A firm rents carton-packing and inspection machines to food plants, a few weeks at a time. Each machine needs a motor-driven linear slide to move guides, sensors and cameras to the next format. Customers set the machines up in a hurry and never grease anything, and carton dust settles everywhere. The slides lie level or stand upright, and must keep their place when the power is cut. The depot must be able to change worn parts with hand tools, leaving the motor in place.

The slide bolts to existing beds: some are flat plates, others only two crossbars. The host's cabinet holds a 48 V stepper driver for up to 5 A a phase, and the depot stocks motors with a NEMA 23 face. The host supplies limit switches, which need a place at each end.

The maker is a machine shop that also assembles. It can spend €30,000 on new tooling, and one fitter builds each slide at a bench.

| Target | Value |
|---|---|
| Yearly volume | 600 |
| Price with motor | €600 |
| Stroke | 500 mm |
| Thrust, either way | 750 N, at 15 mm/s for a tenth of the time |
| Top speed | 75 mm/s with 40 kg, level, for a tenth of the time |
| Load on the carriage, level, at rest | 2,000 N |
| Held upright without power | 60 kg |
| Play along the travel, new | 0.25 mm at most |
| Bed holes | four on 94 x 631.5 mm, M6 from above or M8 from below |
| Load holes | four M6 on 94 x 87 mm |
| Room, leads apart | 900 x 120 x 85 mm |
| Load face above bed | 55 mm at most |
| Mass with motor | 5.5 kg at most |
| Surroundings | 10 to 40 °C, dry, dusty, no oil or grease |

## Design

**Full thrust and full speed are separate jobs**

The hard push is an upright lift: 60 kg weighs 590 N, and 750 N leaves something for friction. The fast move is level. Dry sliding guides drag about a quarter of the load, so 40 kg asks about 100 N at 75 mm/s. The 2,000 N load asks 500 N if it must creep along. No case needs 750 N at 75 mm/s, so I size for the two corners.

**Holding a load with the power off**

A belt on a pulley of 16 mm radius needs 750 x 0.016 = 12 N·m, too much for a NEMA 23 motor without a reducer, and it drops the load when power goes. A ball screw of 3 mm lead needs only 0.4 N·m, but it runs back, so it wants a brake as well as grease. Neither suits the price.

A trapezoidal screw, Tr12x3, runs dry and holds by friction, though an upright one needs a brake too once its nut has run in. Its lead angle is atan(3 / (π x 10.5)) = 5.2°, against a friction angle near 12° at a friction of 0.2. A two-start thread of 6 mm lead would halve the motor's speed, but at 10.3° it would run back once the nut has run in, and leave an upright load to the brake alone. I keep 3 mm, which means 1,500 rpm at 75 mm/s.

**The screw as a column**

When the carriage pushes toward the idle end, up to 563 mm of screw stands in compression between the drive bearing and the nut. On the 8.5 mm root, taken as pinned at both ends, it buckles at π² x 193,000 x 256 / 563² = 1,540 N, twice the rated thrust. A Tr10x3, with a 6.5 mm root, would reach only 530 N on the same basis. The screw is stainless steel, because nobody will oil it.

**The dry nut sets the duty**

The nut is acetal in a bearing grade, 36 mm long. Eleven turns give 540 mm² of flank, so 750 N presses with 1.4 MPa. The flanks slide at 11 times the feed, 0.165 m/s at 15 mm/s, which makes 0.23 MPa·m/s. I allow 0.3 for a tenth of the time and 0.1 all day.

A flange in the middle of the nut sits in pockets in the carriage plate and a holder below it. It takes thrust and torque, but can move 0.5 mm sideways and 0.2 mm up or down, so the screw doesn't fight the guide. Thread backlash of 0.12 mm and 0.08 mm of end play add up to 0.20 mm.

**Tracks that dust can't ruin**

Recirculating ball guides need grease and seals, and two steel rails with four ball carriages would take a large part of the price. Instead, two round tracks, nominally 10 mm across and 74 mm apart, are part of the aluminium rail and hard anodised. Four open acetal liners run on them dry, with six lengthwise channels that let dust out. Under a centred 2,000 N each liner carries 500 N on its top rib, about 24 x 4.8 mm, a mean of 4.3 MPa. The running play makes the crown's pressure higher, an estimated 14 MPa.

**One rail for flat beds and crossbars**

On crossbars the rail must span 606 mm by itself. A solid bar of 73 x 26.5 x 606 mm would weigh 3.2 kg, about 2 kg more than a hollow section, and break the mass limit. I use a two-cell 6063 extrusion with 1.7 mm walls. Its underside is milled, and dowels set the end blocks' height so that rail and feet rest together on a flat bed. Slots underneath take hold-down nuts; slots in the sides take switches. The end blocks also have grooves and M2.5 threads for switches.

With the stops just 500 mm apart, switches that trip before them would cut the stroke short. From 75 mm/s, a ramp of 2 m/s² takes 75² / (2 x 2,000) = 1.4 mm, and 10 ms of delay adds 0.75 mm, 2.2 mm in all. Slowing rotor and screw that fast asks 0.4 N·m of the motor, which should have about 0.7 at 1,500 rpm. I leave 3 mm of overtravel at each end. The bed holes stay in place, and the end blocks reach further out from them. Beyond 4 mm, the foot holes would break into the switch grooves.

**All thrust into one bearing**

Fixing both screw ends would load the bearings whenever screw and rail warm differently. The drive block therefore clamps a sealed double-row angular contact bearing, 8 x 22 x 11 mm, with a threaded retainer. It bears 3,400 N of thrust either way. The idle bearing stands 0.5 mm off its shoulder and slides. A slit collar clamps each inner ring to the screw.

**Motor and coupling**

At 30% efficiency, 750 N takes 750 x 0.003 / (2π x 0.30) = 1.2 N·m. A 60 mm stepper with the NEMA 23 face gives 2.8 N·m at 300 rpm, which is 15 mm/s, and draws 4.2 A. At 1,500 rpm the light load needs 0.16 N·m. A claw coupling holds 5 N·m against the motor's 3.5, and its 0.6 mm of axial play keeps thrust off the motor's bearings. At the screw's thinnest section, 6.8 mm, 3.5 N·m makes 57 MPa of shear.

The motor is bought with a power-off brake of 1 N·m on its rear end, which a lever releases by hand. It takes 32 mm of length and about 0.35 kg. Every slide gets it, since a customer may stand any of them upright.

The motor's four 0.5 mm² leads end in a four-pole plug, the brake's two in a two-pole one. The brake opens on the cabinet's 48 V, which the host switches. No cable moves with the carriage.

**Where the tooling money goes**

Three shapes get tools: the rail's extrusion die, a zinc die-casting tool for 2,400 bearing housings a year, and a mould for as many liners. The rest is milled or turned from bar. The nut, at 600 a year, is turned. One end block serves both ends, so one milling program makes all 1,200. Screws, bearings, coupling, motor and lead screw are bought.

**Building it, and getting at what wears**

1. Press the dowels into the tracks, and slide on the housings with their liners.
2. Shut the nut between holder and plate, lower the plate and screw it to the housings, which then take the rail's own pitch.
3. Wind the screw through the nut.
4. Fit the drive block with its bearing and retainer. Turn the screw into its collar, held by a pin through the block's top, and lock the collar through the hole beside it.
5. Fit the idle block, bearing and collar.
6. Fit the screw's coupling hub, the spider and the motor flange, then plug in the motor with its own hub.

For service, with the load off and the brake released, the idle block comes off and the carriage winds off that end, with liners and nut. The motor stays.

**Check against the brief**

- Volume: the processes suit 600 a year. Price and tooling: not costed, and to be worked out against the €600 and the €30,000 before release. Sliding liners, the shared end block and the turned nut serve them; the brake that upright use needs does not.
- Stroke: met by calculation. The stops are 506 mm apart, and switches that trip 3 mm before each of them leave 500 mm. The host must set the switches so, and its controller to a ramp of 2 m/s².
- Thrust: met by calculation at 15 mm/s; nut wear to be tested.
- Speed: 75 mm/s with 40 kg, to be tested for motor torque at 1,500 rpm.
- 2,000 N at rest: to be tested. On crossbars the rail sags, and one end of a liner may see 28 MPa. A lasting full load wants the rail bolted down. Crossbars offer nothing to bolt it to in mid-span. Question to the buyer: may those beds get a third crossbar there? The sag that is left then has to be worked out.
- Holding 60 kg: met by calculation with the brake, and to be tested under vibration. The thread alone isn't safe. A run-in nut of 46% efficiency has a friction angle of 6.0° against 5.2°, which is too close for a load that could drop on someone. Without any friction the load turns the screw with 590 x 0.003 / 2π = 0.28 N·m, and the brake holds 1 N·m. The host must cut the brake's current whenever the motor has none. A stock motor that the depot puts on an upright slide needs the same brake.
- Play: not shown yet. New and on nominal sizes it is 0.20 mm in thread and pocket, which leaves 0.05 mm for the drive bearing's play and the tolerances of thread, flange and pocket together. Those tolerances have still to be set on nut, holder and plate. The liners also leave up to 0.3 mm across the travel.
- Bed holes, load holes, NEMA 23 face, 48 V driver and switch places: met. The load's screws must be long enough to pass the 10 mm plate, since their threads are in the housings.
- Room: met, 841 x 108 x 77 mm with the brake, which leaves 59 mm of length should the one bought be longer. Load face: met, 49 mm. The end blocks stand 9 mm higher, so a load longer than the carriage needs a spacer.
- Mass: met, 5.3 kg with the brake taken at 0.35 kg. The one bought may weigh 0.2 kg more.
- Surroundings: the slide runs dry; dust and the nut's own heat at 40 °C are to be tested. Screw and carriage run open, so the host must guard them.
- Depot service: to be tested, since the idle block must draw its bearing off a tight journal.

The stops are bare metal. A stall on a run-in nut can push 3,000 N, close to the screw's estimated 3,150 N with one end held, and above the 1,540 N worked out for pinned ends. Hitting a block at 75 mm/s may reach 3,800 N, above the bearing's figure. So all moves, slow ones too, need the host's limit switches. These don't help when something jams the carriage before it reaches them, so the driver's current must be set lower as well. On a run-in nut 1,540 N takes 1,540 x 0.003 / (2π x 0.46) = 1.6 N·m, and the rated thrust needs 1.2 N·m on a new one. The setting between them has to be worked out before release, and so has the blow of a jam at full speed, which the current doesn't limit.

design.py (build123d, millimetres) builds the pieces and their assembly, and ends with product, the parts list, where each made piece names the folder of its shop programs. Its other words: bodies: what moves as one, the first standing still; joins: how the copies of a body hold; joints: a tree, each at 0 in the pose drawn; stops: copies that meet at the end of a range; couples: gears, screws, belts and cables; cables: drawn only; order: each copy with the way it comes from, and how far; show: about six seconds of the product at work; stands: false if it is held, hung or bolted down; mounted: what a wall, door or bench holds; carries: the load of its use; yearly: how many are made in a year; spec: the ratings, loads, sizes and flows of such a product; drives: what moves each axis; tools: tool points with their payload; tolerances: datums, sizes and fits that matter, by piece. Part 1 of 2:

FILE: design.py
"""Motorised lead screw slide: Tr12x3, 500 stroke, dry-running double rail, 60 mm stepper."""
import math

from build123d import *


# ---- The axis: x along the rail toward the motor, 0 in the middle of the span
STROKE = 500
OVERTRAVEL = 3  # at each end, from the limit switch's trip point to the stop: 75 mm/s takes 2.2 at 2 m/s2 and 10 ms of delay
WIDTH = 108
CARRIAGE_L = 100
SPAN = STROKE + CARRIAGE_L + 2 * OVERTRAVEL
AXIS_Z = 37.5
CARRIAGE_TOP = 49
CARRIAGE_X = 105
HOLE_Y = 47  # feet and load holes, 94 apart
LEAD_IN, SMALL_LEAD_IN = 0.5, 0.3
DRILL_POINT = 118

# ---- ISO 261 coarse threads and ISO 273 clearance holes
PITCH = {2.5: 0.45, 3: 0.5, 4: 0.7, 5: 0.8, 6: 1, 8: 1.25}
CORE = {2.5: 2.05, 3: 2.5, 4: 3.3, 5: 4.2, 6: 5, 8: 6.8}
CLEAR = {3: 3.4, 4: 4.5, 5: 5.5, 6: 6.6}

# ---- Lead screw and its nut: DIN 103 Tr12x3, single start, right hand
LEAD = 3
FLANK = 15
SCREW_D, PITCH_D, ROOT_D = 12, 10.5, 8.5
NUT_BORE, NUT_ROOT, NUT_MOUTH = 9, 12.5, 13
BACKLASH = 0.12  # the nut may run 40 K warm before its growth takes this up
SCREW_OUT = 17
JOURNAL_D, JOURNAL_FIT = 8, 0.004  # k5, just under the thread's root
JOURNAL_SHORT = 0.5  # it ends inside the ring, so that the collar clamps the ring to the shoulder
LOCK_THREAD, LOCK_PITCH, LOCK_RELIEF = 8, 0.75, (6.8, 1.5)  # ISO 261 fine thread for the collar; diameter and width of its relief
DRIVE_D, DRIVE_FROM = 7, 1  # plain h7 end for the coupling, which the collar passes over

# ---- Rail
TRACK_D, TRACK_Y, TRACK_Z = 10, 37, 30
TRACK_UNDER = 0.1  # the die is this much under size, for the hard anodising and the extrusion's tolerance
TRACK_VOID = 4  # small, so that the dowel holes clean up all round wherever the die leaves it
TRACK_LEAD_IN = 0.6
RAIL_W, RAIL_H = 73, 26.5
FOOT_FLUSH = 0.03  # the dowel holes keep their height over the rail's milled underside and the blocks' feet within this, so that all seat together
RAIL_WALL, RAIL_FILLET = 1.7, 0.5
RAIL_SCREW, RAIL_SCREW_L, RAIL_THREAD = 4, 40, 16
UPPER_PORT = (32.5, 22.5)
LOWER_PORT = (23, 5.5)
PORT_BOSS, PORT_SLIT, PORT_OPENS = 7, 1.6, (210, 60)
T_SLOT = (6.2, 12, 4)  # mouth, width and depth of slot 6 of the 20 mm profile series: hammer nuts drop in anywhere and turn a quarter
SIDE_SLOT_Z, FOOT_SLOT_Y = 8, 12.5
RAIL_DOWEL, RAIL_DOWEL_L = 6, 16  # ISO 2338, in the ends of the tracks
DOWEL_PRESS, DOWEL_SLIP = 0.02, 0.02  # each dowel is pressed into one piece, slips into the other and is shut in between them
DOWEL_ROOM, REAM_STOCK = 1, 0.2
DOWEL_SLOT_L = 7  # one dowel locates a block; the other only clocks it, in a slot that takes 0.5 of pitch error either way

# ---- End block
BLOCK_T, BLOCK_H = 31.5, 58
FOOT_X = BLOCK_T / 2 - OVERTRAVEL  # the feet stay 631.5 apart, and clear of the switch grooves
FOOT_CBORE, FOOT_CBORE_DEPTH = 11, 18
FOOT_THREAD, FOOT_THREAD_L = 8, 18
RAIL_CBORE, RAIL_CBORE_DEPTH = 8, 4.2
BEARING_D, BEARING_W = 22, 11  # size 30/8, double-row angular contact, sealed: C 5.2 kN, C0 2.6 kN, 3,400 N of pure thrust either way
SEAT_D, SEAT_BACK = BEARING_D + 0.01, 27.5  # H7, a push fit for the standing ring, and its shoulder's depth
BEARING_INNER_D, BEARING_GAP = 12.5, 0.2  # balls and seals are drawn as part of the outer ring
IDLE_FLOAT = 0.5  # the idle bearing stands off its shoulder and has no retainer, so the screw grows freely
RECESS_D, RECESS_DEPTH = 36, 10.5  # for the collar and the flange's spigot
RELIEF_D, RELIEF_DEPTH = 19, 0.5  # keeps shoulder and retainer off the seals and the inner ring
PASSAGE_D = 14
ACCESS_D, ACCESS_BACK, ACCESS_DEPTH = 5.5, 4.7, 10
GROOVE_Y, GROOVE_W, GROOVE_DEPTH = 37, 7.5, 6  # L-shaped grooves for an optional limit switch
GROOVE_Z, GROOVE_H, GROOVE_R = 40, 4.5, 2.1
SWITCH_HOLE, SWITCH_THREAD, SWITCH_THREAD_L = (51, 47), 2.5, 5

# ---- Bearing retainer: a threaded ring that clamps the drive bearing's outer ring
RETAINER_THREAD, RETAINER_PITCH = 24, 1  # ISO 261 fine
RETAINER_L, RETAINER_NOSE_L = 6.5, 2
RETAINER_KEY, KEY_PLAY = 14, 0.1  # for an ISO 2936 hexagon key
RETAINER_CORE = RETAINER_THREAD - RETAINER_PITCH
RETAINER_TAPPED = SEAT_BACK - BEARING_W - RETAINER_NOSE_L + 1.5 * RETAINER_PITCH
RETAINER_BORED = RETAINER_TAPPED + 1.5 * RETAINER_PITCH

# ---- Clamp collar
COLLAR_D, COLLAR_W, COLLAR_HINGE = 28, 8.4, 5
COLLAR_BOSS_D, COLLAR_BOSS_L = 12, SEAT_BACK - BEARING_W - ACCESS_BACK - COLLAR_W / 2
COLLAR_SCREW, COLLAR_SCREW_L, COLLAR_SCREW_Y = 3, 12, 9.3
COLLAR_SEAT, COLLAR_CBORE, COLLAR_SLIT = 4.5, 6.4, 1.2
TOMMY_D, TOMMY_DEPTH = 4, 4.5
COLLAR_MID = COLLAR_BOSS_L + COLLAR_W / 2

# ---- Carriage plate
PLATE_T = 10
PLATE_LAND, LAND_PLAY = 0.5, 0.4  # a land centres the plate between the housings, whose pitch the tracks set
LOAD_X, SPARE_X = 43.5, 8
CARRIAGE_SCREW = 6
PLATE_CBORE, PLATE_CBORE_DEPTH = 11, 4.2
CHANNEL_W, CHANNEL_TOP = 17.5, 44.4  # the screw runs partly inside the plate

# ---- Bearing housing and liner: origin on the track's axis, +y outward
HOUSING_L, HOUSING_H, HOUSING_IN, HOUSING_OUT = 28.4, 18, 9.5, 16.5  # it ends short of the plate, which is the stop
HOUSING_PITCH, HOUSING_BORE, HOUSING_SCREW_L = 16, 12.6, 20
HOUSING_R, HOUSING_MOUTH, DRAFT, CORE_DRAFT = 0.8, 0.4, 1, 2
LIP_Z, JAW_Y = -2.8, 0.8  # the opening that clears the rail's floor and side
WINDOW_L, WINDOW_W = 5, 8  # takes the liner's key
CORE_OUT, CORE_OUT_Y, CORE_OUT_DEPTH = (7, 7.6), 10.7, 15.5
LINER_L, LINER_PLAY, LINER_FROM, LINER_WRAP = 27.6, 0.2, -79, 285
LINER_LAND, LINER_DRAFT = 24, 0.5  # a straight land bears, and the open sleeve springs off its cores; the ends are eased
FLUTES, FLUTE_R, FLUTE_DEPTH = (-55, -20, 20, 55, 125, 160), 0.75, 0.25  # channels let grit and wear dust out; the widest rib lies under the load
KEY_L, KEY_W, KEY_H, KEY_RAMP = 4.9, 7.6, 0.8, 0.2
HOUSING_X = LOAD_X - HOUSING_PITCH / 2
HOUSING_HOLE_Y = HOLE_Y - TRACK_Y

# ---- Nut and holder
HOLDER_PITCH, HOLDER_HOLE_Y, HOLDER_SCREW_L = 43.5, 15, 16
HOLDER_L, HOLDER_W, HOLDER_T, HOLDER_R = 56, 48, 11, 3
HOLDER_CHANNEL = 14
HOLDER_DOWEL, HOLDER_DOWEL_L, HOLDER_DOWEL_AT = 4, 10, (12, 20)  # ISO 2338, off centre so that the holder fits one way only
NUT_L, NUT_SLEEVE_D = 3 * SCREW_D, 16  # eleven full turns, 540 mm2 of flank
NUT_D, NUT_FLANGE_L, NUT_FLATS = 28, 12, 17  # the flange in its middle takes thrust and torque
NUT_END_PLAY, NUT_FLOAT = 0.08, 0.2  # with the thread's backlash, the carriage stands within 0.1 of its place
POCKET_R = 2.5
POCKETS = [(NUT_FLANGE_L + NUT_END_PLAY, 34), (NUT_L + 6, NUT_SLEEVE_D + 1)]  # length and width, for the flange and for the sleeves
HOLDER_X = -HOLDER_PITCH / 2
NUT_X = 0.75  # from the middle of the holder
HOLDER_TOP = CARRIAGE_TOP - PLATE_T - PLATE_LAND

# ---- Motor flange
FLANGE_L, FLANGE_PLATE_T, FLANGE_SQUARE, FLANGE_R = 50, 12, 57, 4.5
NECK_W, NECK_H, NECK_R, NECK_FILLET = 31, 41, 1, 7.5
EAR_W, EAR_H, EAR_T, EAR_R = 61, 21, 7, 4
FLANGE_SCREW, FLANGE_SCREW_L, FLANGE_THREAD_L = 4, 16, 12
FLANGE_HOLE_Y, FLANGE_HOLE_Z = 26.5, 6.5
NOTCH_H, NOTCH_R = 30, 5  # the driver's way to the flange screws; its floor runs out square to the neck's fillets
FLANGE_BORE, SPIGOT_L, SPIGOT_PLAY = 33, 1.5, 0.06

# ---- Motor face: NEMA 23 pilot and hole square
PILOT_D, PILOT_L, PILOT_DEPTH, PILOT_PLAY = 38.1, 1.6, 2.5, 0.05
PILOT_BORE = PILOT_D + PILOT_PLAY
MOTOR_HOLES, MOTOR_SCREW, MOTOR_SCREW_L = 47.14, 5, 16

# ---- Motor: z from its face to the rear, x toward its leads
MOTOR_W, MOTOR_L, MOTOR_R = 60, 90, 2.5
MOTOR_PLATE_T, FRONT_CAP_L, REAR_CAP_L = 6, 12, 10
MOTOR_FLAT_W, MOTOR_NOTCH_R, MOTOR_EDGE_R = 37.6, 4.7, 2
SHAFT_D, SHAFT_OUT, SHAFT_FLAT, SHAFT_FLAT_L = 8, 20, 7.5, 15
SHAFT_HOLE, SHAFT_HOLE_L, CENTRE_HOLE = 10, 1.5, 2.5
SHAFT_HOLE_BEVEL, MOTOR_SEAM = 1.2, 0.4
COVER_L, COVER_W, COVER_H, COVER_WALL, COVER_R = 15, 27, 9.5, 1.2, 1
STATOR_BORE, YOKE_D, POLES, POLE_W, SHOE_T, SHOE_GAP = 36, 51, 8, 6, 1.6, 2.4
COIL_T, COIL_HEAD, COIL_FROM, COIL_TO, LINK_T = 3, 3, 19.7, 24.5, 1
AIR_GAP, ROTOR_TEETH, TOOTH_H, STACKS, MAGNET_D, MAGNET_T = 0.2, 50, 0.8, 2, 30, 2
MOTOR_BEARING_D, MOTOR_BEARING_W, MOTOR_BOSS_D, SHOULDER_D = 22, 7, 27, 11  # size 608, each drawn as one ring
FRONT_BEARING_Z, REAR_BEARING_Z, FRONT_ROOM, REAR_ROOM = 4, 80.5, 5.5, 7.5
WAVE_BORE, WAVE_T = 16, 0.5  # the spring washer behind the rear bearing, drawn flat
TIE_AT, TIE_SCREW, TIE_L, TIE_CBORE, TIE_SEAT, TIE_THREAD_L = (25.5, 13.5), 3, 80, 6, 6, 8
BOARD_T, BOARD_IN_D, BOARD_OUT_D = 1, 30, 50
LEAD_D, LEAD_PITCH, LEAD_SLOT, LEAD_BEND = 1.6, 1.8, (8, 2.4), 6
LEAD_WAY = [((459, 5, 84), (0.85, 0.5, 0)), ((503, 29, 78), (0.83, 0.5, -0.2)), ((535, 54, 65), (0.7, 0.6, -0.4)), ((563, 100, 24), (0.2, 0.75, -0.6))]
PLUG, PLUG_PITCH, PLUG_AT = (15.8, 14, 7.3), 3.96, (569, 189)  # four-pole JST VH
STATOR_END = MOTOR_L - REAR_CAP_L

# ---- Power-off brake on the motor's rear cap, and the friction disc on the motor's shaft
BRAKE_D, BRAKE_L, BRAKE_LEVER, BRAKE_LEVER_AT = 46, 32, (6, 36, 3), 26
BRAKE_DISC_D, BRAKE_DISC_T, BRAKE_DISC_AT, BRAKE_SHAFT = 36, 4, 5, 12

# ---- Claw coupling, size 14
HUB_D, HUB_L, HUB_GAP, SPIDER_T = 30, 11, 13, 10
CLAWS, CLAW_L, CLAW_IN_D, CLAW_LEAD_IN = 3, 11.5, 17, 1
SPIDER_D, SPIDER_RING_D, SPIDER_BORE = 29, 16, 10
NUB_D, NUB_AT, NUB_PLAY = 3, 11.5, 0.6
HUB_SCREW, HUB_SCREW_L, HUB_SCREW_Y, HUB_SEAT, HUB_SLIT = 4, 12, 10, 4, 1.2

# ---- Places along the axis
BLOCK_OUT = SPAN / 2 + BLOCK_T
SHOULDERS = [BLOCK_OUT - SEAT_BACK, BLOCK_OUT - SEAT_BACK + IDLE_FLOAT]  # of the screw, at its drive end and its idle end
LOCK_ENDS = [BLOCK_OUT + DRIVE_FROM, BLOCK_OUT]
LOCK_FROM = BEARING_W - JOURNAL_SHORT + LOCK_RELIEF[1]
SCREW_END = BLOCK_OUT + SCREW_OUT
MOTOR_X = BLOCK_OUT + FLANGE_L
BRAKE_LEAD_X = MOTOR_X + MOTOR_L + BRAKE_L / 2
FLANGE_BACK_DRILL = BLOCK_T - FLANGE_THREAD_L - 3 * PITCH[FLANGE_SCREW]
RAIL_PORTS = [(side * y, z) for y, z in (UPPER_PORT, LOWER_PORT) for side in (1, -1)]
TRACKS = [(side * TRACK_Y, TRACK_Z) for side in (1, -1)]
FLANGE_HOLES = [(side * FLANGE_HOLE_Y, up * FLANGE_HOLE_Z) for up in (1, -1) for side in (1, -1)]
MOTOR_CORNERS = [(a * MOTOR_HOLES / 2, b * MOTOR_HOLES / 2) for a, b in ((1, 1), (-1, 1), (-1, -1), (1, -1))]
HOLDER_HOLES = [(a * HOLDER_PITCH / 2, b * HOLDER_HOLE_Y) for a, b in ((1, 1), (-1, 1), (-1, -1), (1, -1))]
HOLDER_DOWELS = [(HOLDER_DOWEL_AT[0], side * HOLDER_DOWEL_AT[1]) for side in (1, -1)]
LOAD_HOLES = [(a * LOAD_X, b * HOLE_Y) for a, b in ((1, 1), (-1, 1), (-1, -1), (1, -1))]
HOUSING_SCREWS = [(x - math.copysign(HOUSING_PITCH, x), y) for x, y in LOAD_HOLES]
SPARE_HOLES = [(math.copysign(SPARE_X, x), y) for x, y in LOAD_HOLES]
TIE_HOLES = [(a * u, a * v) for a in (1, -1) for u, v in (TIE_AT, (-TIE_AT[1], TIE_AT[0]))]
LAND_W = 2 * (TRACK_Y - HOUSING_IN - LAND_PLAY)
ON_BASE = (Align.CENTER, Align.CENTER, Align.MIN)
HANGING = (Align.CENTER, Align.CENTER, Align.MAX)


def tan(degrees):
    return math.tan(math.radians(degrees))


def point_length(d):
    """Length of a twist drill's point."""
    return d / 2 / tan(DRILL_POINT / 2)


def drill_depth(size, thread_l):
    """Full-diameter depth of the core hole under a blind thread."""
    return thread_l + 3 * PITCH[size]


def bore(*steps, mouth=0, point=False):
    """The room of a stepped hole going down from z = 0: steps of (diameter, depth), a chamfered mouth, a drill's point."""
    outline, top = [(0, 0)], 0
    for d, depth in steps:
        outline += [(d / 2 + mouth, 0), (d / 2, -mouth)] if mouth and not top else [(d / 2, -top)]
        outline.append((d / 2, -depth))
        top = depth
    outline.append((0, -top - point * point_length(steps[-1][0])))
    with BuildPart() as room:
        with BuildSketch(Plane.XZ):
            Polygon(*outline, align=None)
        revolve(axis=Axis.Z)
    return room.part


def blind_thread(size, length):
    return bore((size, length), (CORE[size], drill_depth(size, length)), point=True)


def dowel_hole(d, length):
    """Reamed for half a dowel, over a slightly deeper drilled hole."""
    reamed = length / 2 + DOWEL_ROOM
    return bore((d, reamed), (round(d) - REAM_STOCK, reamed + DOWEL_ROOM), mouth=LEAD_IN, point=True)


def facing(at, way):
    """A place whose z points out of the face at that point."""
    return Plane(at, z_dir=way).location


def thread_groove(floor_d, mouth_d, width):
    """One turn of a trapezoidal groove that is this wide at the pitch diameter."""
    floor = width / 2 - abs(floor_d - PITCH_D) / 2 * tan(FLANK)
    mouth = width / 2 + abs(mouth_d - PITCH_D) / 2 * tan(FLANK)
    with BuildPart() as turn:
        with BuildLine():
            Helix(LEAD, LEAD, PITCH_D / 2)
        with BuildSketch(Plane.XZ):
            Polygon((floor_d / 2, -floor), (mouth_d / 2, -mouth), (mouth_d / 2, mouth), (floor_d / 2, floor), align=None)
        sweep(is_frenet=True)
    return turn.part


def turns(z0, z1, phase):
    """A place for each turn of a thread from z0 to z1."""
    return [(0, 0, phase + k * LEAD) for k in range(math.floor((z0 - phase) / LEAD) - 1, math.ceil((z1 - phase) / LEAD) + 1)]


def nut_mouth():
    """The 45 degree lead-in of an inside thread, a little wider than its root."""
    with BuildPart() as cone:
        Cone(0, NUT_MOUTH / 2, NUT_MOUTH / 2, align=HANGING)
    return cone.part


def rail_section():
    """The extrusion: a two-cell box with hollow tracks on its upper corners, four T-slots and four screw ports."""
    mouth, slot_w, slot_depth = T_SLOT
    edge, wall = RAIL_W / 2, RAIL_WALL
    with BuildSketch() as cell:
        with Locations((wall / 2, wall)):
            Rectangle(edge - 1.5 * wall, RAIL_H - 2 * wall, align=Align.MIN)
        with Locations((edge, SIDE_SLOT_Z)):
            Rectangle(slot_depth + 2 * wall, slot_w + 2 * wall, align=(Align.MAX, Align.CENTER), mode=Mode.SUBTRACT)
        with Locations((FOOT_SLOT_Y, 0)):
            Rectangle(slot_w + 2 * wall, slot_depth + 2 * wall, align=(Align.CENTER, Align.MIN), mode=Mode.SUBTRACT)
        with Locations(UPPER_PORT):
            Circle(PORT_BOSS / 2, mode=Mode.SUBTRACT)
            Rectangle(PORT_BOSS, PORT_BOSS, align=(Align.MIN, Align.CENTER), mode=Mode.SUBTRACT)
            Rectangle(PORT_BOSS, PORT_BOSS, align=(Align.CENTER, Align.MIN), mode=Mode.SUBTRACT)
        with Locations(LOWER_PORT):
            Circle(PORT_BOSS / 2, mode=Mode.SUBTRACT)
            Rectangle(PORT_BOSS, PORT_BOSS, align=(Align.CENTER, Align.MAX), mode=Mode.SUBTRACT)
        fillet(cell.vertices().filter_by(lambda v: v.X < FOOT_SLOT_Y or v.X > edge - slot_depth - 3 * wall and v.Y < SIDE_SLOT_Z + slot_w / 2 + 2 * wall), RAIL_FILLET)
        for port, toward in zip((UPPER_PORT, LOWER_PORT), PORT_OPENS):
            with Locations(Location(port, toward)):
                Circle(CORE[RAIL_SCREW] / 2)
                Rectangle(PORT_BOSS / 2 + RAIL_FILLET, PORT_SLIT, align=(Align.MIN, Align.CENTER))
    with BuildSketch() as section:
        Rectangle(edge, RAIL_H, align=Align.MIN)
        with Locations((TRACK_Y, TRACK_Z)):
            Circle((TRACK_D - TRACK_UNDER) / 2)
        with Locations((edge, SIDE_SLOT_Z)):
            Rectangle(2 * wall, mouth, mode=Mode.SUBTRACT)
        with Locations((edge - wall - slot_depth / 2, SIDE_SLOT_Z)):
            Rectangle(slot_depth, slot_w, mode=Mode.SUBTRACT)
        with Locations((FOOT_SLOT_Y, 0)):
            Rectangle(mouth, 2 * wall, mode=Mode.SUBTRACT)
        with Locations((FOOT_SLOT_Y, wall + slot_depth / 2)):
            Rectangle(slot_w, slot_depth, mode=Mode.SUBTRACT)
        fillet(section.vertices().filter_by(lambda v: v.X > wall and v.Y < TRACK_Z - wall), RAIL_FILLET)
        with Locations((TRACK_Y, TRACK_Z)):
            Circle(TRACK_VOID / 2, mode=Mode.SUBTRACT)
        add(cell.sketch, mode=Mode.SUBTRACT)
        mirror(about=Plane.YZ)
    return section.sketch


def track_lead_ins():
    """The chamfers that the two tracks have at the rail's +x end, as far round as the liners reach."""
    radius = (TRACK_D - TRACK_UNDER) / 2
    with BuildPart() as cut:
        with BuildSketch(Plane((SPAN / 2, TRACK_Y, TRACK_Z)).rotated((LINER_FROM, 0, 0))):
            Polygon((0, radius - TRACK_LEAD_IN), (0, radius + SMALL_LEAD_IN), (-TRACK_LEAD_IN - SMALL_LEAD_IN, radius + SMALL_LEAD_IN), align=None)
        revolve(axis=Axis((0, TRACK_Y, TRACK_Z), (1, 0, 0)), revolution_arc=LINER_WRAP)
        mirror(about=Plane.XZ)
    return cut.part


def make_rail():
    with BuildPart() as rail:
        with BuildSketch(Plane.YZ):
            add(rail_section())
        extrude(amount=SPAN / 2, both=True)
        with PolarLocations(0, 2):
            add(track_lead_ins(), mode=Mode.SUBTRACT)
        for end in (1, -1):
            with Locations(*[facing((end * SPAN / 2, y, z), (end, 0, 0)) for y, z in RAIL_PORTS]):
                add(bore((RAIL_SCREW, RAIL_THREAD)), mode=Mode.SUBTRACT)
            with Locations(*[facing((end * SPAN / 2, y, z), (end, 0, 0)) for y, z in TRACKS]):
                add(bore((RAIL_DOWEL - DOWEL_PRESS, RAIL_DOWEL_L / 2), mouth=SMALL_LEAD_IN, point=True), mode=Mode.SUBTRACT)
    return rail.part


def make_end_block():
    """Inner face at x = 0, foot at z = 0. The same piece stands at both ends."""
    outward, inward = (1, 0, 0), (-1, 0, 0)
    with BuildPart() as block:
        Box(BLOCK_T, WIDTH, BLOCK_H, align=(Align.MIN, Align.CENTER, Align.MIN))
        # Collar recess, the retainer's thread, bearing seat, relief and the screw's passage
        with Locations(facing((BLOCK_T, 0, AXIS_Z), outward)):
            add(bore((RECESS_D, RECESS_DEPTH), (RETAINER_THREAD, RETAINER_TAPPED), (RETAINER_CORE, RETAINER_BORED),
                     (RELIEF_D, SEAT_BACK + RELIEF_DEPTH), (PASSAGE_D, BLOCK_T), mouth=LEAD_IN), mode=Mode.SUBTRACT)
        with Locations(facing((BLOCK_T - RETAINER_BORED, 0, AXIS_Z), outward)):
            add(bore((SEAT_D, SEAT_BACK - RETAINER_BORED), mouth=SMALL_LEAD_IN), mode=Mode.SUBTRACT)
        # Rail screws and dowels
        with Locations(*[facing((BLOCK_T, y, z), outward) for y, z in RAIL_PORTS]):
            CounterBoreHole(CLEAR[RAIL_SCREW] / 2, RAIL_CBORE / 2, RAIL_CBORE_DEPTH)
        with Locations(*[facing((0, y, z), inward) for y, z in TRACKS]):
            add(dowel_hole(RAIL_DOWEL + DOWEL_SLIP, RAIL_DOWEL_L), mode=Mode.SUBTRACT)
        with BuildSketch(Plane.YZ):
            with Locations(TRACKS[1]):
                SlotOverall(DOWEL_SLOT_L, RAIL_DOWEL + DOWEL_SLIP)
        extrude(amount=RAIL_DOWEL_L / 2 + DOWEL_ROOM, mode=Mode.SUBTRACT)
        with BuildSketch(Plane.YZ):
            with Locations(TRACKS[1]):
                SlotOverall(DOWEL_SLOT_L + 2 * LEAD_IN, RAIL_DOWEL + DOWEL_SLIP + 2 * LEAD_IN)
        extrude(amount=LEAD_IN, taper=45, mode=Mode.SUBTRACT)
        # Flange threads: the upper pair is drilled through, the lower pair is blind
        with Locations(*[facing((BLOCK_T, y, AXIS_Z + z), outward) for y, z in FLANGE_HOLES]):
            add(blind_thread(FLANGE_SCREW, FLANGE_THREAD_L), mode=Mode.SUBTRACT)
        with Locations(*[facing((0, y, AXIS_Z + z), inward) for y, z in FLANGE_HOLES if z > 0]):
            add(bore((CLEAR[FLANGE_SCREW], FLANGE_BACK_DRILL), mouth=SMALL_LEAD_IN, point=True), mode=Mode.SUBTRACT)
        # Feet: an M6 screw from above or an M8 screw from below
        with Locations(*[(FOOT_X, side * HOLE_Y, BLOCK_H) for side in (1, -1)]):
            CounterBoreHole(CORE[FOOT_THREAD] / 2, FOOT_CBORE / 2, FOOT_CBORE_DEPTH)
        with Locations(*[facing((FOOT_X, side * HOLE_Y, 0), (0, 0, -1)) for side in (1, -1)]):
            add(bore((FOOT_THREAD, FOOT_THREAD_L)), mode=Mode.SUBTRACT)
        # Ways to the collar for a tommy bar and for the key of its clamp screw
        with Locations(*[(BLOCK_T - ACCESS_BACK, y, BLOCK_H) for y in (0, COLLAR_SCREW_Y)]):
            Hole(ACCESS_D / 2, ACCESS_DEPTH)
        # Limit switch grooves and their screw holes
        with BuildSketch(Plane.YZ) as grooves:
            with Locations((GROOVE_Y, GROOVE_Z)):
                Rectangle(GROOVE_W, BLOCK_H, align=Align.MIN)
                Rectangle(WIDTH / 2, GROOVE_H, align=Align.MIN)
            fillet(grooves.vertices().sort_by_distance((0, 0, 0))[0], GROOVE_R)
            mirror(about=Plane.YZ)
        extrude(amount=GROOVE_DEPTH, mode=Mode.SUBTRACT)
        with Locations(*[facing((0, side * SWITCH_HOLE[0], SWITCH_HOLE[1]), inward) for side in (1, -1)]):
            add(blind_thread(SWITCH_THREAD, SWITCH_THREAD_L), mode=Mode.SUBTRACT)
    return block.part


def make_bearing_retainer():
    """Its nose, at z = 0, bears on the outer ring only; the collar's boss passes through its hexagon socket."""
    nose, crest, relief, socket = BEARING_D / 2, RETAINER_THREAD / 2, RELIEF_D / 2, RETAINER_KEY / 2
    with BuildPart() as retainer:
        with BuildSketch(Plane.XZ):
            Polygon((relief, 0), (nose, 0), (nose, RETAINER_NOSE_L - (crest - nose)), (crest, RETAINER_NOSE_L), (crest, RETAINER_L - LEAD_IN), (crest - LEAD_IN, RETAINER_L),
                    (socket + 2 * LEAD_IN, RETAINER_L), (socket, RETAINER_L - 2 * LEAD_IN), (socket, RELIEF_DEPTH), (relief, RELIEF_DEPTH), align=None)
        revolve(axis=Axis.Z)
        with BuildSketch():
            RegularPolygon(socket + KEY_PLAY / 2, 6, major_radius=False)
        extrude(amount=RETAINER_L, mode=Mode.SUBTRACT)
    return retainer.part


def make_clamp_collar():
    """A slit lock nut. Its boss, at z = 0, clamps the bearing's inner ring to the screw's shoulder."""
    length = COLLAR_BOSS_L + COLLAR_W
    with BuildPart() as collar:
        with BuildSketch(Plane.XZ):
            Polygon((LOCK_THREAD / 2, 0), (COLLAR_BOSS_D / 2 - SMALL_LEAD_IN, 0), (COLLAR_BOSS_D / 2, SMALL_LEAD_IN), (COLLAR_BOSS_D / 2, COLLAR_BOSS_L),
                    (COLLAR_D / 2 - LEAD_IN, COLLAR_BOSS_L), (COLLAR_D / 2, COLLAR_BOSS_L + LEAD_IN), (COLLAR_D / 2, length - LEAD_IN),
                    (COLLAR_D / 2 - LEAD_IN, length), (LOCK_THREAD / 2, length), align=None)
        revolve(axis=Axis.Z)
        chamfer(collar.edges().filter_by(GeomType.CIRCLE).group_by(SortBy.RADIUS)[0], SMALL_LEAD_IN)
        # The slit runs on into the far wall, and leaves a hinge that the screw can bend
        with Locations((0, COLLAR_D / 2 - COLLAR_HINGE, 0)):
            Box(COLLAR_SLIT, COLLAR_D, length, align=(Align.CENTER, Align.MAX, Align.MIN), mode=Mode.SUBTRACT)
        with Locations(facing((COLLAR_D / 2, -COLLAR_SCREW_Y, COLLAR_MID), (1, 0, 0))):
            add(bore((COLLAR_CBORE, COLLAR_D / 2 - COLLAR_SEAT), (CLEAR[COLLAR_SCREW], COLLAR_D / 2), (COLLAR_SCREW, COLLAR_D)), mode=Mode.SUBTRACT)
        with Locations(facing((COLLAR_D / 2, 0, COLLAR_MID), (1, 0, 0))):
            add(bore((TOMMY_D, TOMMY_DEPTH), point=True), mode=Mode.SUBTRACT)
    return collar.part


def make_carriage_plate():
    """Top face at z = 0."""
    under = -PLATE_T - PLATE_LAND
    with BuildPart() as plate:
        with BuildSketch():
            Rectangle(CARRIAGE_L, WIDTH)
        extrude(amount=-PLATE_T)
        with BuildSketch():
            Rectangle(CARRIAGE_L, LAND_W)
        extrude(amount=under)
        # The screw's channel and the upper half of the nut's pocket
        with BuildSketch(Plane.XY.offset(under)):
            Rectangle(CARRIAGE_L, CHANNEL_W)
        extrude(amount=CHANNEL_TOP - HOLDER_TOP, mode=Mode.SUBTRACT)
        with BuildSketch(Plane.XY.offset(under)):
            with Locations((HOLDER_X + NUT_X, 0)):
                for size in POCKETS:
                    RectangleRounded(*size, POCKET_R)
        extrude(amount=AXIS_Z + NUT_FLATS / 2 + NUT_FLOAT - HOLDER_TOP, mode=Mode.SUBTRACT)
        # Load screws pass the plate into the M6 threads of the housings
        with Locations(*LOAD_HOLES):
            Hole(CLEAR[CARRIAGE_SCREW] / 2)
        # Housing screws, holder screws, and spare holes for a clamp or a third housing
        with Locations(*HOUSING_SCREWS, *SPARE_HOLES, *[(HOLDER_X + x, y) for x, y in HOLDER_HOLES]):
            CounterBoreHole(CLEAR[CARRIAGE_SCREW] / 2, PLATE_CBORE / 2, PLATE_CBORE_DEPTH)
        with Locations(*[facing((HOLDER_X + x, y, under), (0, 0, -1)) for x, y in HOLDER_DOWELS]):
            add(dowel_hole(HOLDER_DOWEL + DOWEL_SLIP, HOLDER_DOWEL_L), mode=Mode.SUBTRACT)
    return plate.part


def housing_blank(stock=0):
    """The die-cast body without its bore and holes, with this much stock on its top face."""
    top, grown = HOUSING_H / 2, 2 * stock * tan(DRAFT)
    with BuildPart() as blank:
        with BuildSketch(Plane.XY.offset(top + stock)):
            with Locations((0, (HOUSING_OUT - HOUSING_IN) / 2)):
                RectangleRounded(HOUSING_L + grown, HOUSING_IN + HOUSING_OUT + grown, HOUSING_R + grown / 2)
        extrude(amount=-HOUSING_H - stock, taper=DRAFT)
        with BuildSketch(Plane.YZ):
            Polygon((JAW_Y, LIP_Z), (-HOUSING_OUT, LIP_Z), (-HOUSING_OUT, LIP_Z - top), (JAW_Y + top * tan(CORE_DRAFT), LIP_Z - top), align=None)
        extrude(amount=HOUSING_L, both=True, mode=Mode.SUBTRACT)
        with BuildSketch(Plane.XY.offset(top - CORE_OUT_DEPTH)):
            with Locations((0, CORE_OUT_Y)):
                RectangleRounded(*[size - 2 * CORE_OUT_DEPTH * tan(CORE_DRAFT) for size in CORE_OUT], HOUSING_R)
        extrude(amount=HOUSING_H, taper=-CORE_DRAFT, mode=Mode.SUBTRACT)
        fillet(blank.edges(Select.LAST).group_by(Axis.Z)[0], LEAD_IN)
        with BuildSketch(Plane.XY.offset(HOUSING_BORE / 4)):
            RectangleRounded(WINDOW_L, WINDOW_W, LEAD_IN)
        extrude(amount=top, taper=-CORE_DRAFT, mode=Mode.SUBTRACT)
    return blank.part


def make_bearing_housing():
    with BuildPart() as housing:
        add(housing_blank())
        with Locations(*[facing((end * HOUSING_L / 2, 0, 0), (end, 0, 0)) for end in (1, -1)]):
            add(bore((HOUSING_BORE, HOUSING_L / 2), mouth=HOUSING_MOUTH), mode=Mode.SUBTRACT)
        with Locations(*[(end * HOUSING_PITCH / 2, HOUSING_HOLE_Y, HOUSING_H / 2) for end in (1, -1)]):
            Hole(CARRIAGE_SCREW / 2)
    return housing.part


def liner_bore():
    """The room inside the liner, from its middle to one end: land, eased end, lead-in and dirt channels."""
    land, end = (TRACK_D + LINER_PLAY) / 2, LINER_L / 2 - LEAD_IN
    wide = land + (end - LINER_LAND / 2) * tan(LINER_DRAFT)
    with BuildPart() as room:
        with BuildSketch():
            Polygon((0, 0), (LINER_L / 2, 0), (LINER_L / 2, wide + SMALL_LEAD_IN), (end, wide), (LINER_LAND / 2, land), (0, land), align=None)
        revolve(axis=Axis.X)
        with BuildSketch(Plane.YZ):
            with Locations(*[Rot(0, 0, angle) * Pos(land + FLUTE_DEPTH - FLUTE_R, 0) for angle in FLUTES]):
                Circle(FLUTE_R)
        extrude(amount=LINER_L / 2)
    return room.part


def make_liner():
    """An open, ribbed sleeve. Its quarter of 2,000 N presses the top rib with 14 MPa at the crown, and with twice that at one end where the rail sags.

    It is squeezed shut to go in, and its key springs out into that window."""
    inner, outer = (TRACK_D + LINER_PLAY) / 2, HOUSING_BORE / 2
    half_bore = liner_bore()
    half_key = [(KEY_L / 2, (inner + outer) / 2), (KEY_L / 2, outer + KEY_H - KEY_RAMP), (KEY_L / 2 - 3 * KEY_RAMP, outer + KEY_H)]
    with BuildPart() as liner:
        with BuildSketch():
            Polygon(*half_key, *[(-x, r) for x, r in reversed(half_key)], align=None)
        revolve(axis=Axis.X, revolution_arc=180)
        Box(LINER_L, KEY_W, HOUSING_H, mode=Mode.INTERSECT)
        with BuildSketch(Plane.XY.rotated((LINER_FROM, 0, 0))):
            Rectangle(LINER_L, outer, align=(Align.CENTER, Align.MIN))
        revolve(axis=Axis.X, revolution_arc=LINER_WRAP)
        add([half_bore, half_bore.mirror(Plane.YZ)], mode=Mode.SUBTRACT)
    return liner.part


def make_nut_holder():
    """Top face at z = 0. The nut floats sideways; the walls of its flange's pocket take the thrust."""
    axis = AXIS_Z - HOLDER_TOP
    with BuildPart() as holder:
        with BuildSketch():
            RectangleRounded(HOLDER_L, HOLDER_W, HOLDER_R)
        extrude(amount=-HOLDER_T)
        with BuildSketch():
            Rectangle(HOLDER_L, HOLDER_CHANNEL)
        extrude(amount=axis - HOLDER_CHANNEL / 2, mode=Mode.SUBTRACT)
        with BuildSketch():
            with Locations((NUT_X, 0)):
                for size in POCKETS:
                    RectangleRounded(*size, POCKET_R)
        extrude(amount=axis - NUT_FLATS / 2 - NUT_FLOAT, mode=Mode.SUBTRACT)
        with Locations(*HOLDER_HOLES):
            Hole(CARRIAGE_SCREW / 2)
        with Locations(*HOLDER_DOWELS):
            add(dowel_hole(HOLDER_DOWEL - DOWEL_PRESS, HOLDER_DOWEL_L), mode=Mode.SUBTRACT)
    return holder.part


def make_lead_nut():
    with BuildPart() as nut:
        Cylinder(NUT_D / 2, NUT_FLANGE_L)
        chamfer(nut.edges().filter_by(GeomType.CIRCLE), LEAD_IN)
        Cylinder(NUT_SLEEVE_D / 2, NUT_L)
        Cylinder(NUT_BORE / 2, NUT_L, mode=Mode.SUBTRACT)
        with Locations(*turns(-NUT_L / 2, NUT_L / 2, LEAD / 2)):
            add(thread_groove(NUT_ROOT, NUT_BORE - LEAD_IN, LEAD / 2 + BACKLASH), mode=Mode.SUBTRACT)
        with Locations(*[facing((0, 0, end * NUT_L / 2), (0, 0, end)) for end in (1, -1)]):
            add(nut_mouth(), mode=Mode.SUBTRACT)
        Box(NUT_FLATS, 2 * NUT_D, 2 * NUT_L, mode=Mode.INTERSECT)
    return nut.part


def neck_section():
    with BuildSketch() as neck:
        RectangleRounded(NECK_W, NECK_H, NECK_R)
        RectangleRounded(EAR_W, EAR_H, EAR_R)
        fillet(neck.vertices().sort_by_distance((0, 0, 0))[:4], NECK_FILLET)
    return neck.sketch


def make_motor_flange():
    """The face that meets the drive block is at x = 0, the screw's axis is the x axis."""
    with BuildPart() as flange:
        with BuildSketch(Plane.YZ):
            add(neck_section())
        extrude(amount=FLANGE_L - FLANGE_PLATE_T)
        with BuildSketch(Plane.YZ.offset(FLANGE_L)):
            RectangleRounded(FLANGE_SQUARE, FLANGE_SQUARE, FLANGE_R)
        extrude(amount=-FLANGE_PLATE_T)
        with BuildSketch(Plane.YZ):
            Circle((RECESS_D - SPIGOT_PLAY) / 2)
        extrude(amount=-SPIGOT_L)
        chamfer(flange.faces().sort_by(Axis.X)[0].edges(), LEAD_IN)
        with BuildSketch(Plane.YZ.offset(EAR_T)):
            with Locations(*[(side * (FLANGE_HOLE_Y + NOTCH_R), 0) for side in (1, -1)]):
                RectangleRounded(4 * NOTCH_R, NOTCH_H, NOTCH_R)
        extrude(amount=FLANGE_L, mode=Mode.SUBTRACT)
        with Locations(facing((FLANGE_L, 0, 0), (1, 0, 0))):
            add(bore((PILOT_BORE, PILOT_DEPTH), (FLANGE_BORE, FLANGE_L + SPIGOT_L), mouth=LEAD_IN), mode=Mode.SUBTRACT)
        with Locations(*[facing((FLANGE_L, y, z), (1, 0, 0)) for y, z in MOTOR_CORNERS]):
            Hole(MOTOR_SCREW / 2, FLANGE_PLATE_T)
        with Locations(*[facing((EAR_T, y, z), (1, 0, 0)) for y, z in FLANGE_HOLES]):
            Hole(CLEAR[FLANGE_SCREW] / 2, EAR_T)
    return flange.part


# ---- Bought parts
def screw_end(lock_l, drive_l=0):
    """A turned end, from its shoulder at z = 0: journal, relief, lock thread and, at the motor, the coupling's seat."""
    journal, relief, lock, journal_l = (JOURNAL_D + JOURNAL_FIT) / 2, LOCK_RELIEF[0] / 2, LOCK_THREAD / 2, BEARING_W - JOURNAL_SHORT
    outline = [(0, 0), (journal, 0), (journal, journal_l - SMALL_LEAD_IN), (journal - SMALL_LEAD_IN, journal_l), (relief, journal_l), (relief, LOCK_FROM),
               (lock - LEAD_IN, LOCK_FROM), (lock, LOCK_FROM + LEAD_IN), (lock, lock_l - LEAD_IN), (lock - LEAD_IN, lock_l)]
    if drive_l:
        outline += [(DRIVE_D / 2, drive_l - LEAD_IN), (DRIVE_D / 2 - LEAD_IN, drive_l)]
    with BuildPart() as end:
        with BuildSketch(Plane.XZ):
            Polygon(*outline, (0, drive_l or lock_l), align=None)
        revolve(axis=Axis.Z)
    return end.part


def make_lead_screw():
    """Cold-rolled DIN 103 screw, sold cut to length with its ends turned for 8 mm bearings. z = 0 lies in the middle of the span."""
    drive, idle = SHOULDERS
    with BuildPart() as screw:
        with Locations((0, 0, -idle)):
            Cylinder(SCREW_D / 2, idle + drive, rotation=(0, 0, 90), align=ON_BASE)
        chamfer(screw.edges().filter_by(GeomType.CIRCLE), SMALL_LEAD_IN)
        with Locations(*turns(-idle, drive, 0)):
            add(thread_groove(ROOT_D, SCREW_D + LEAD_IN, LEAD / 2), mode=Mode.SUBTRACT)
        with Locations((0, 0, drive)):
            add(screw_end(LOCK_ENDS[0] - drive, SCREW_END - drive))
        with Locations(facing((0, 0, -idle), (0, 0, -1))):
            add(screw_end(LOCK_ENDS[1] - idle))
    return screw.part


def make_ring(inner_d, outer_d, width, edge=SMALL_LEAD_IN):
    with BuildPart() as ring:
        with BuildSketch():
            Circle(outer_d / 2)
            Circle(inner_d / 2, mode=Mode.SUBTRACT)
        extrude(amount=width)
        chamfer(ring.edges().filter_by(GeomType.CIRCLE), edge)
    return ring.part


def make_cap_screw(size, length, low=False):
    """ISO 4762, or DIN 7984 with its low head."""
    head_d, key = {3: (5.5, 2.5), 4: (7, 3), 5: (8.5, 4), 6: (10, 4)}[size]
    head_h = size - 2 * low
    with BuildPart() as screw:
        Cylinder(head_d / 2, head_h, align=ON_BASE)
        Cylinder(size / 2, length, align=HANGING)
        ends = screw.edges().filter_by(GeomType.CIRCLE).sort_by(Axis.Z)
        chamfer([ends[0], ends[-1]], size / 10)
        with BuildSketch(Plane.XY.offset(head_h)):
            RegularPolygon(key / 2, 6, major_radius=False)
        extrude(amount=-0.55 * size, mode=Mode.SUBTRACT)
    return screw.part


def make_dowel(d, length):
    with BuildPart() as dowel:
        Cylinder(d / 2, length, align=ON_BASE)
        chamfer(dowel.edges().filter_by(GeomType.CIRCLE), d / 10)
    return dowel.part


def claw_sectors(count, first, inner_d, outer_d):
    """Evenly spaced sectors of a ring, each as wide as one claw."""
    half = outer_d * tan(90 / CLAWS / 2)
    with BuildSketch() as sectors:
        with PolarLocations(0, count, first):
            Polygon((0, 0), (outer_d, -half), (outer_d, half), align=None)
        Circle(outer_d / 2, mode=Mode.INTERSECT)
        Circle(inner_d / 2, mode=Mode.SUBTRACT)
    return sectors.sketch


def make_hub(bore_d):
    """A clamping hub of the coupling, its back at z = 0."""
    with BuildPart() as hub:
        Cylinder(HUB_D / 2, HUB_L, align=ON_BASE)
        with BuildSketch(Plane.XY.offset(HUB_L)):
            add(claw_sectors(CLAWS, 90 / CLAWS, CLAW_IN_D, HUB_D))
        extrude(amount=CLAW_L)
        chamfer(hub.edges().group_by(Axis.Z)[-1], CLAW_LEAD_IN)
        with Locations(facing((0, 0, 0), (0, 0, -1))):
            add(bore((bore_d, HUB_L), mouth=LEAD_IN), mode=Mode.SUBTRACT)
        Box(HUB_SLIT, HUB_D, HUB_L, align=(Align.CENTER, Align.MIN, Align.MIN), mode=Mode.SUBTRACT)
        with Locations(facing((HUB_D / 2, HUB_SCREW_Y, HUB_L / 2), (1, 0, 0))):
            add(bore((2 * HUB_SCREW, HUB_D / 2 - HUB_SEAT), (CLEAR[HUB_SCREW], HUB_D / 2), (HUB_SCREW, HUB_D)), mode=Mode.SUBTRACT)
    return hub.part


def make_spider():
    with BuildPart() as spider:
        with BuildSketch():
            add(claw_sectors(2 * CLAWS, 0, SPIDER_BORE, SPIDER_D))
            Circle(SPIDER_RING_D / 2)
            Circle(SPIDER_BORE / 2, mode=Mode.SUBTRACT)
        extrude(amount=SPIDER_T / 2, both=True)
        # Nubs keep it in the middle of the gap without passing thrust on to the motor
        with PolarLocations(NUB_AT, CLAWS):
            Cylinder(NUB_D / 2, HUB_GAP - NUB_PLAY)
    return spider.part


def motor_section():
    """The motor's body, its corners recessed for the mounting screws."""
    with BuildSketch() as section:
        Rectangle(MOTOR_W, MOTOR_FLAT_W)
        Rectangle(MOTOR_FLAT_W, MOTOR_W)
        corners = section.vertices().sort_by_distance((0, 0, 0))
        fillet(corners[4:], MOTOR_EDGE_R)
        fillet(section.vertices().sort_by_distance((0, 0, 0))[:4], MOTOR_NOTCH_R)
    return section.sketch


def make_motor_front_cap():
    with BuildPart() as cap:
        with BuildSketch():
            RectangleRounded(MOTOR_W, MOTOR_W, MOTOR_R)
            with Locations(*MOTOR_CORNERS):
                Circle(CLEAR[MOTOR_SCREW] / 2, mode=Mode.SUBTRACT)
        extrude(amount=MOTOR_PLATE_T)
        with BuildSketch(Plane.XY.offset(MOTOR_PLATE_T)):
            add(motor_section())
        extrude(amount=FRONT_CAP_L - MOTOR_PLATE_T)
        chamfer(cap.edges().group_by(Axis.Z)[-1], MOTOR_SEAM)
        with BuildSketch():
            Circle(PILOT_D / 2)
        extrude(amount=-PILOT_L)
        chamfer(cap.faces().sort_by(Axis.Z)[0].edges(), SMALL_LEAD_IN)
        with BuildSketch(Plane.XY.offset(FRONT_CAP_L)):
            Circle(YOKE_D / 2)
            Circle(MOTOR_BOSS_D / 2, mode=Mode.SUBTRACT)
        extrude(amount=-FRONT_ROOM, mode=Mode.SUBTRACT)
        with Locations((0, 0, FRONT_CAP_L)):
            CounterBoreHole(SHAFT_HOLE / 2, MOTOR_BEARING_D / 2, FRONT_CAP_L - FRONT_BEARING_Z)
        with Locations(*[facing((x, y, 0), (0, 0, -1)) for x, y in TIE_HOLES]):
            CounterBoreHole(CLEAR[TIE_SCREW] / 2, TIE_CBORE / 2, TIE_SEAT)
    return cap.part


def make_motor_stator():
    """The laminated stack with eight poles; their fine teeth are left off."""
    with BuildPart() as stator:
        with BuildSketch(Plane.XY.offset(FRONT_CAP_L)):
            add(motor_section())
            Circle(YOKE_D / 2, mode=Mode.SUBTRACT)
            Circle(STATOR_BORE / 2 + SHOE_T)
            with PolarLocations(YOKE_D / 2, POLES):
                Rectangle(YOKE_D - STATOR_BORE, POLE_W, align=(Align.CENTER, Align.CENTER))
            add(motor_section(), mode=Mode.INTERSECT)
            Circle(STATOR_BORE / 2, mode=Mode.SUBTRACT)
            with PolarLocations(STATOR_BORE / 2, POLES, 180 / POLES):
                Rectangle(4 * SHOE_T, SHOE_GAP, mode=Mode.SUBTRACT)
            with Locations(*TIE_HOLES):
                Circle(CLEAR[TIE_SCREW] / 2, mode=Mode.SUBTRACT)
        extrude(amount=STATOR_END - FRONT_CAP_L)
    return stator.part


def make_motor_winding():
    """A coil round each pole, and the ring of links that leads from coil to coil."""
    stack = STATOR_END - FRONT_CAP_L
    with BuildPart() as winding:
        with BuildSketch(*[Plane.YZ.rotated((0, 0, k * 360 / POLES)).offset(COIL_FROM) for k in range(POLES)]):
            with Locations((0, FRONT_CAP_L + stack / 2)):
                RectangleRounded(POLE_W + 2 * COIL_T, stack + 2 * COIL_HEAD, COIL_T)
                Rectangle(POLE_W, stack, mode=Mode.SUBTRACT)
        extrude(amount=COIL_TO - COIL_FROM)
        with BuildSketch(Plane.XY.offset(STATOR_END + LINK_T)):
            Circle(COIL_TO - LINK_T)
            Circle(COIL_TO - 2 * LINK_T, mode=Mode.SUBTRACT)
        extrude(amount=LINK_T)
    return winding.part


def make_motor_board():
    """The ring that joins the coils into two phases and takes the four leads."""
    with BuildPart() as board:
        with BuildSketch(Plane.XY.offset(STATOR_END + COIL_HEAD)):
            Circle(BOARD_OUT_D / 2)
            Circle(BOARD_IN_D / 2, mode=Mode.SUBTRACT)
        extrude(amount=BOARD_T)
    return board.part


def make_motor_rear_cap():
    with BuildPart() as cap:
        with BuildSketch(Plane.XY.offset(STATOR_END)):
            add(motor_section())
        extrude(amount=REAR_CAP_L)
        chamfer(cap.edges().group_by(Axis.Z)[0] + cap.edges().group_by(Axis.Z)[-1], MOTOR_SEAM)
        with BuildSketch(Plane.XY.offset(STATOR_END)):
            Circle(YOKE_D / 2)
            with Locations((MOTOR_W / 2, 0)):
                Rectangle(MOTOR_W / 2, LEAD_SLOT[0])
            Circle(MOTOR_BOSS_D / 2, mode=Mode.SUBTRACT)
        extrude(amount=REAR_ROOM, mode=Mode.SUBTRACT)
        with Locations(facing((0, 0, STATOR_END), (0, 0, -1))):
            CounterBoreHole(SHAFT_HOLE / 2, MOTOR_BEARING_D / 2, REAR_BEARING_Z + MOTOR_BEARING_W + WAVE_T - STATOR_END)
        with Locations((0, 0, MOTOR_L)):
            add(bore((SHAFT_HOLE, SHAFT_HOLE_L), mouth=SHAFT_HOLE_BEVEL), mode=Mode.SUBTRACT)
        with Locations(*[facing((x, y, STATOR_END), (0, 0, -1)) for x, y in TIE_HOLES]):
            Hole(TIE_SCREW / 2, TIE_THREAD_L)
    return cap.part


def make_motor_lead_cover():
    """It sits on the rear cap and turns the leads forward; the motor's own strain relief is not drawn"""
    with BuildPart() as cover:
        with BuildSketch(Plane.YZ.offset(MOTOR_W / 2)):
            with Locations((0, MOTOR_L - COVER_L / 2)):
                RectangleRounded(COVER_W, COVER_L, COVER_WALL)
        extrude(amount=COVER_H)
        fillet(cover.faces().sort_by(Axis.X)[-1].edges(), COVER_R)
        with Locations((MOTOR_W / 2, 0, MOTOR_L - COVER_L / 2)):
            Box(2 * (COVER_H - COVER_WALL), COVER_W - 2 * COVER_WALL, COVER_L - 2 * COVER_WALL, mode=Mode.SUBTRACT)
        with Locations((MOTOR_W / 2 + COVER_H / 2, 0, MOTOR_L - COVER_L)):
            Box(LEAD_SLOT[1], LEAD_SLOT[0], 4 * COVER_WALL, mode=Mode.SUBTRACT)
    return cover.part

def make_motor_rotor():
    """Two stacks of toothed cups, half a tooth apart, each round an axial magnet."""
    tip, step = STATOR_BORE / 2 - AIR_GAP, 360 / ROTOR_TEETH
    stack = (STATOR_END - FRONT_CAP_L - MAGNET_T) / STACKS
    cup = (stack - 2 * MAGNET_T) / 2
    corners = [(r * math.cos(math.radians(step * (k + at))), r * math.sin(math.radians(step * (k + at))))
               for k in range(ROTOR_TEETH) for r, at in ((tip - TOOTH_H, -0.3), (tip, -0.2), (tip, 0.2), (tip - TOOTH_H, 0.3))]
    with BuildPart() as rotor:
        with Locations((0, 0, -SHAFT_OUT)):
            Cylinder(SHAFT_D / 2, SHAFT_OUT + MOTOR_L + BRAKE_SHAFT, align=ON_BASE)
        chamfer(rotor.edges().filter_by(GeomType.CIRCLE), LEAD_IN)
        with Locations((0, SHAFT_FLAT - SHAFT_D / 2, -SHAFT_OUT)):
            Box(SHAFT_D, SHAFT_D, SHAFT_FLAT_L, align=(Align.CENTER, Align.MIN, Align.MIN), mode=Mode.SUBTRACT)
        # The brake's friction disc is drawn as part of the shaft
        with Locations((0, 0, MOTOR_L + BRAKE_DISC_AT)):
            Cylinder(BRAKE_DISC_D / 2, BRAKE_DISC_T, align=ON_BASE)
        with Locations((0, 0, MOTOR_L + BRAKE_SHAFT)):
            add(bore((CENTRE_HOLE - 1, CENTRE_HOLE), mouth=LEAD_IN, point=True), mode=Mode.SUBTRACT)
        with Locations((0, 0, FRONT_BEARING_Z + MOTOR_BEARING_W)):
            Cylinder(SHOULDER_D / 2, REAR_BEARING_Z - FRONT_BEARING_Z - MOTOR_BEARING_W, align=ON_BASE)
        for k in range(2 * STACKS):
            start = FRONT_CAP_L + MAGNET_T + k * stack / 2
            with BuildSketch(Plane.XY.offset(start)):
                Polygon(*corners, rotation=step / 2 * (k % 2), align=None)
            extrude(amount=cup)
            if k % 2 == 0:
                with Locations((0, 0, start + cup)):
                    Cylinder(MAGNET_D / 2, MAGNET_T, align=ON_BASE)
    return rotor.part


def make_motor_brake():
    """Drawn released, with coil, springs, armature and hand lever as one solid: the friction disc turns free in it."""
    with BuildPart() as brake:
        with Locations((0, 0, MOTOR_L)):
            Cylinder(BRAKE_D / 2, BRAKE_L, align=ON_BASE)
        chamfer(brake.edges().filter_by(GeomType.CIRCLE), MOTOR_SEAM)
        with Locations((0, 0, MOTOR_L + BRAKE_LEVER_AT)):
            Box(*BRAKE_LEVER, align=(Align.CENTER, Align.MIN, Align.CENTER))
        with Locations((0, 0, MOTOR_L)):
            Cylinder(SHAFT_HOLE / 2, BRAKE_SHAFT + 1, align=ON_BASE, mode=Mode.SUBTRACT)
        with Locations((0, 0, MOTOR_L + BRAKE_DISC_AT - AIR_GAP)):
            Cylinder(BRAKE_DISC_D / 2 + AIR_GAP, BRAKE_DISC_T + 2 * AIR_GAP, align=ON_BASE, mode=Mode.SUBTRACT)
    return brake.part


def make_motor_tie_screws():
    """The four screws that draw the caps onto the stack, from the front."""
    with BuildPart() as screws:
        with Locations(*[facing((x, y, TIE_SEAT), (0, 0, -1)) for x, y in TIE_HOLES]):
            add(make_cap_screw(TIE_SCREW, TIE_L))
    return screws.part


def make_motor_plug(poles=4):
    """Its leads enter at y = 0; the latch on top keys it."""
    wide, long, high = PLUG[0] + (poles - 4) * PLUG_PITCH, PLUG[1], PLUG[2]
    with BuildPart() as plug:
        Box(wide, long, high, align=(Align.CENTER, Align.MIN, Align.MIN))
        with Locations((0, long / 4, high)):
            Box(wide / 2, long * 3 / 4, high / 4, align=(Align.CENTER, Align.MIN, Align.MIN))
        with BuildSketch(Plane.XZ.offset(-long)):
            with Locations((0, high / 2)), GridLocations(PLUG_PITCH, 0, poles, 1):
                Rectangle(LEAD_D, LEAD_D)
        extrude(amount=long / 2, mode=Mode.SUBTRACT)
    return plug.part


def on_axis(x):
    """The place on the screw's axis at x: z along it toward the motor, x up."""
    return Plane((x, 0, AXIS_Z), x_dir=(0, 0, 1), z_dir=(1, 0, 0)).location


def motor_lead(k):
    """The way of lead k of four: from the motor's board, forward out of the cover, back over it and down to the plug."""
    across, top = (k - 1.5) * LEAD_PITCH, AXIS_Z + MOTOR_W / 2
    rise_x, out_z = MOTOR_X + STATOR_END + COIL_HEAD + BOARD_T + LEAD_D / 2, top + COVER_H / 2
    turn_x = MOTOR_X + MOTOR_L - COVER_L - LEAD_BEND / 2
    stations = [
        ((rise_x, across, AXIS_Z + BOARD_OUT_D / 2 - LEAD_D), (0, 0, 1)),
        ((rise_x, across, out_z - LEAD_BEND), (0, 0, 1)),
        ((rise_x - LEAD_BEND, across, out_z), (-1, 0, 0)),
        ((turn_x, across, out_z), (-1, 0, 0)),
        ((turn_x - LEAD_BEND, across, out_z + LEAD_BEND), (0, 0.3, 1)),
        *[(Vector(at) + Vector(-way[1], way[0]).normalized() * across, way) for at, way in LEAD_WAY],
        ((PLUG_AT[0] - across, PLUG_AT[1] - 2 * PLUG[1], PLUG[2] / 2), (0, 1, 0)),
        ((PLUG_AT[0] - (k - 1.5) * PLUG_PITCH, PLUG_AT[1], PLUG[2] / 2), (0, 1, 0)),
    ]
    return [["frame", list(at), list(way)] for at, way in stations]


def brake_lead(k):
    """The way of lead k of two: from the brake's side down to its own plug."""
    across = k - 0.5
    stations = [
        ((BRAKE_LEAD_X + across * LEAD_PITCH, BRAKE_D / 2, AXIS_Z), (0, 1, 0)),
        ((BRAKE_LEAD_X + across * LEAD_PITCH, PLUG_AT[1] - 2 * PLUG[1], PLUG[2] / 2), (0, 1, 0)),
        ((BRAKE_LEAD_X + across * PLUG_PITCH, PLUG_AT[1], PLUG[2] / 2), (0, 1, 0)),
    ]
    return [["frame", list(at), list(way)] for at, way in stations]


if __name__ == "__main__":
    ends = [Location(), Rot(0, 0, 180)]
    carriage = Pos(CARRIAGE_X, 0, 0)
    housings = [carriage * Pos(math.copysign(HOUSING_X, x), math.copysign(TRACK_Y, y), TRACK_Z) * ends[y < 0] for x, y in LOAD_HOLES]
    holder = carriage * Pos(HOLDER_X, 0, HOLDER_TOP)
    screw_seat = CARRIAGE_TOP - PLATE_CBORE_DEPTH
    bearings = [end * on_axis(x) for end, x in zip(ends, SHOULDERS)]
    collars = [place * Pos(0, 0, BEARING_W) for place in bearings]
    hubs = [on_axis(SCREW_END - HUB_L), on_axis(SCREW_END + HUB_GAP + HUB_L) * Rot(180, 0, 0)]
    motor = on_axis(MOTOR_X)
    along = (1, 0, 0)

    end_block, collar, housing, liner = make_end_block(), make_clamp_collar(), make_bearing_housing(), make_liner()
    inner_ring = make_ring(JOURNAL_D, BEARING_INNER_D, BEARING_W)
    outer_ring = make_ring(BEARING_INNER_D + BEARING_GAP, BEARING_D, BEARING_W)
    rail_screw = make_cap_screw(RAIL_SCREW, RAIL_SCREW_L)
    rail_dowel, holder_dowel = make_dowel(RAIL_DOWEL, RAIL_DOWEL_L), make_dowel(HOLDER_DOWEL, HOLDER_DOWEL_L)
    housing_screw = make_cap_screw(CARRIAGE_SCREW, HOUSING_SCREW_L, low=True)
    holder_screw = make_cap_screw(CARRIAGE_SCREW, HOLDER_SCREW_L, low=True)
    flange_screw, motor_screw = make_cap_screw(FLANGE_SCREW, FLANGE_SCREW_L), make_cap_screw(MOTOR_SCREW, MOTOR_SCREW_L)
    collar_screw, hub_screw = make_cap_screw(COLLAR_SCREW, COLLAR_SCREW_L), make_cap_screw(HUB_SCREW, HUB_SCREW_L)
    motor_bearing = make_ring(SHAFT_D, MOTOR_BEARING_D, MOTOR_BEARING_W)

    assembly = Compound(children=[
        Location() * make_rail(),  # Rail-1
        *[end * Pos(SPAN / 2, 0, 0) * end_block for end in ends],  # End block
        *[end * facing((SPAN / 2 - RAIL_DOWEL_L / 2, y, z), along) * rail_dowel for end in ends for y, z in TRACKS],  # Rail dowel
        *[end * facing((BLOCK_OUT - RAIL_CBORE_DEPTH, y, z), along) * rail_screw for end in ends for y, z in RAIL_PORTS],  # Rail screw
        *[place * outer_ring for place in bearings],  # Bearing outer ring
        *[place * inner_ring for place in bearings],  # Bearing inner ring
        collars[0] * make_bearing_retainer(),  # Bearing retainer-1
        on_axis(0) * make_lead_screw(),  # Lead screw-1
        *[place * collar for place in collars],  # Clamp collar
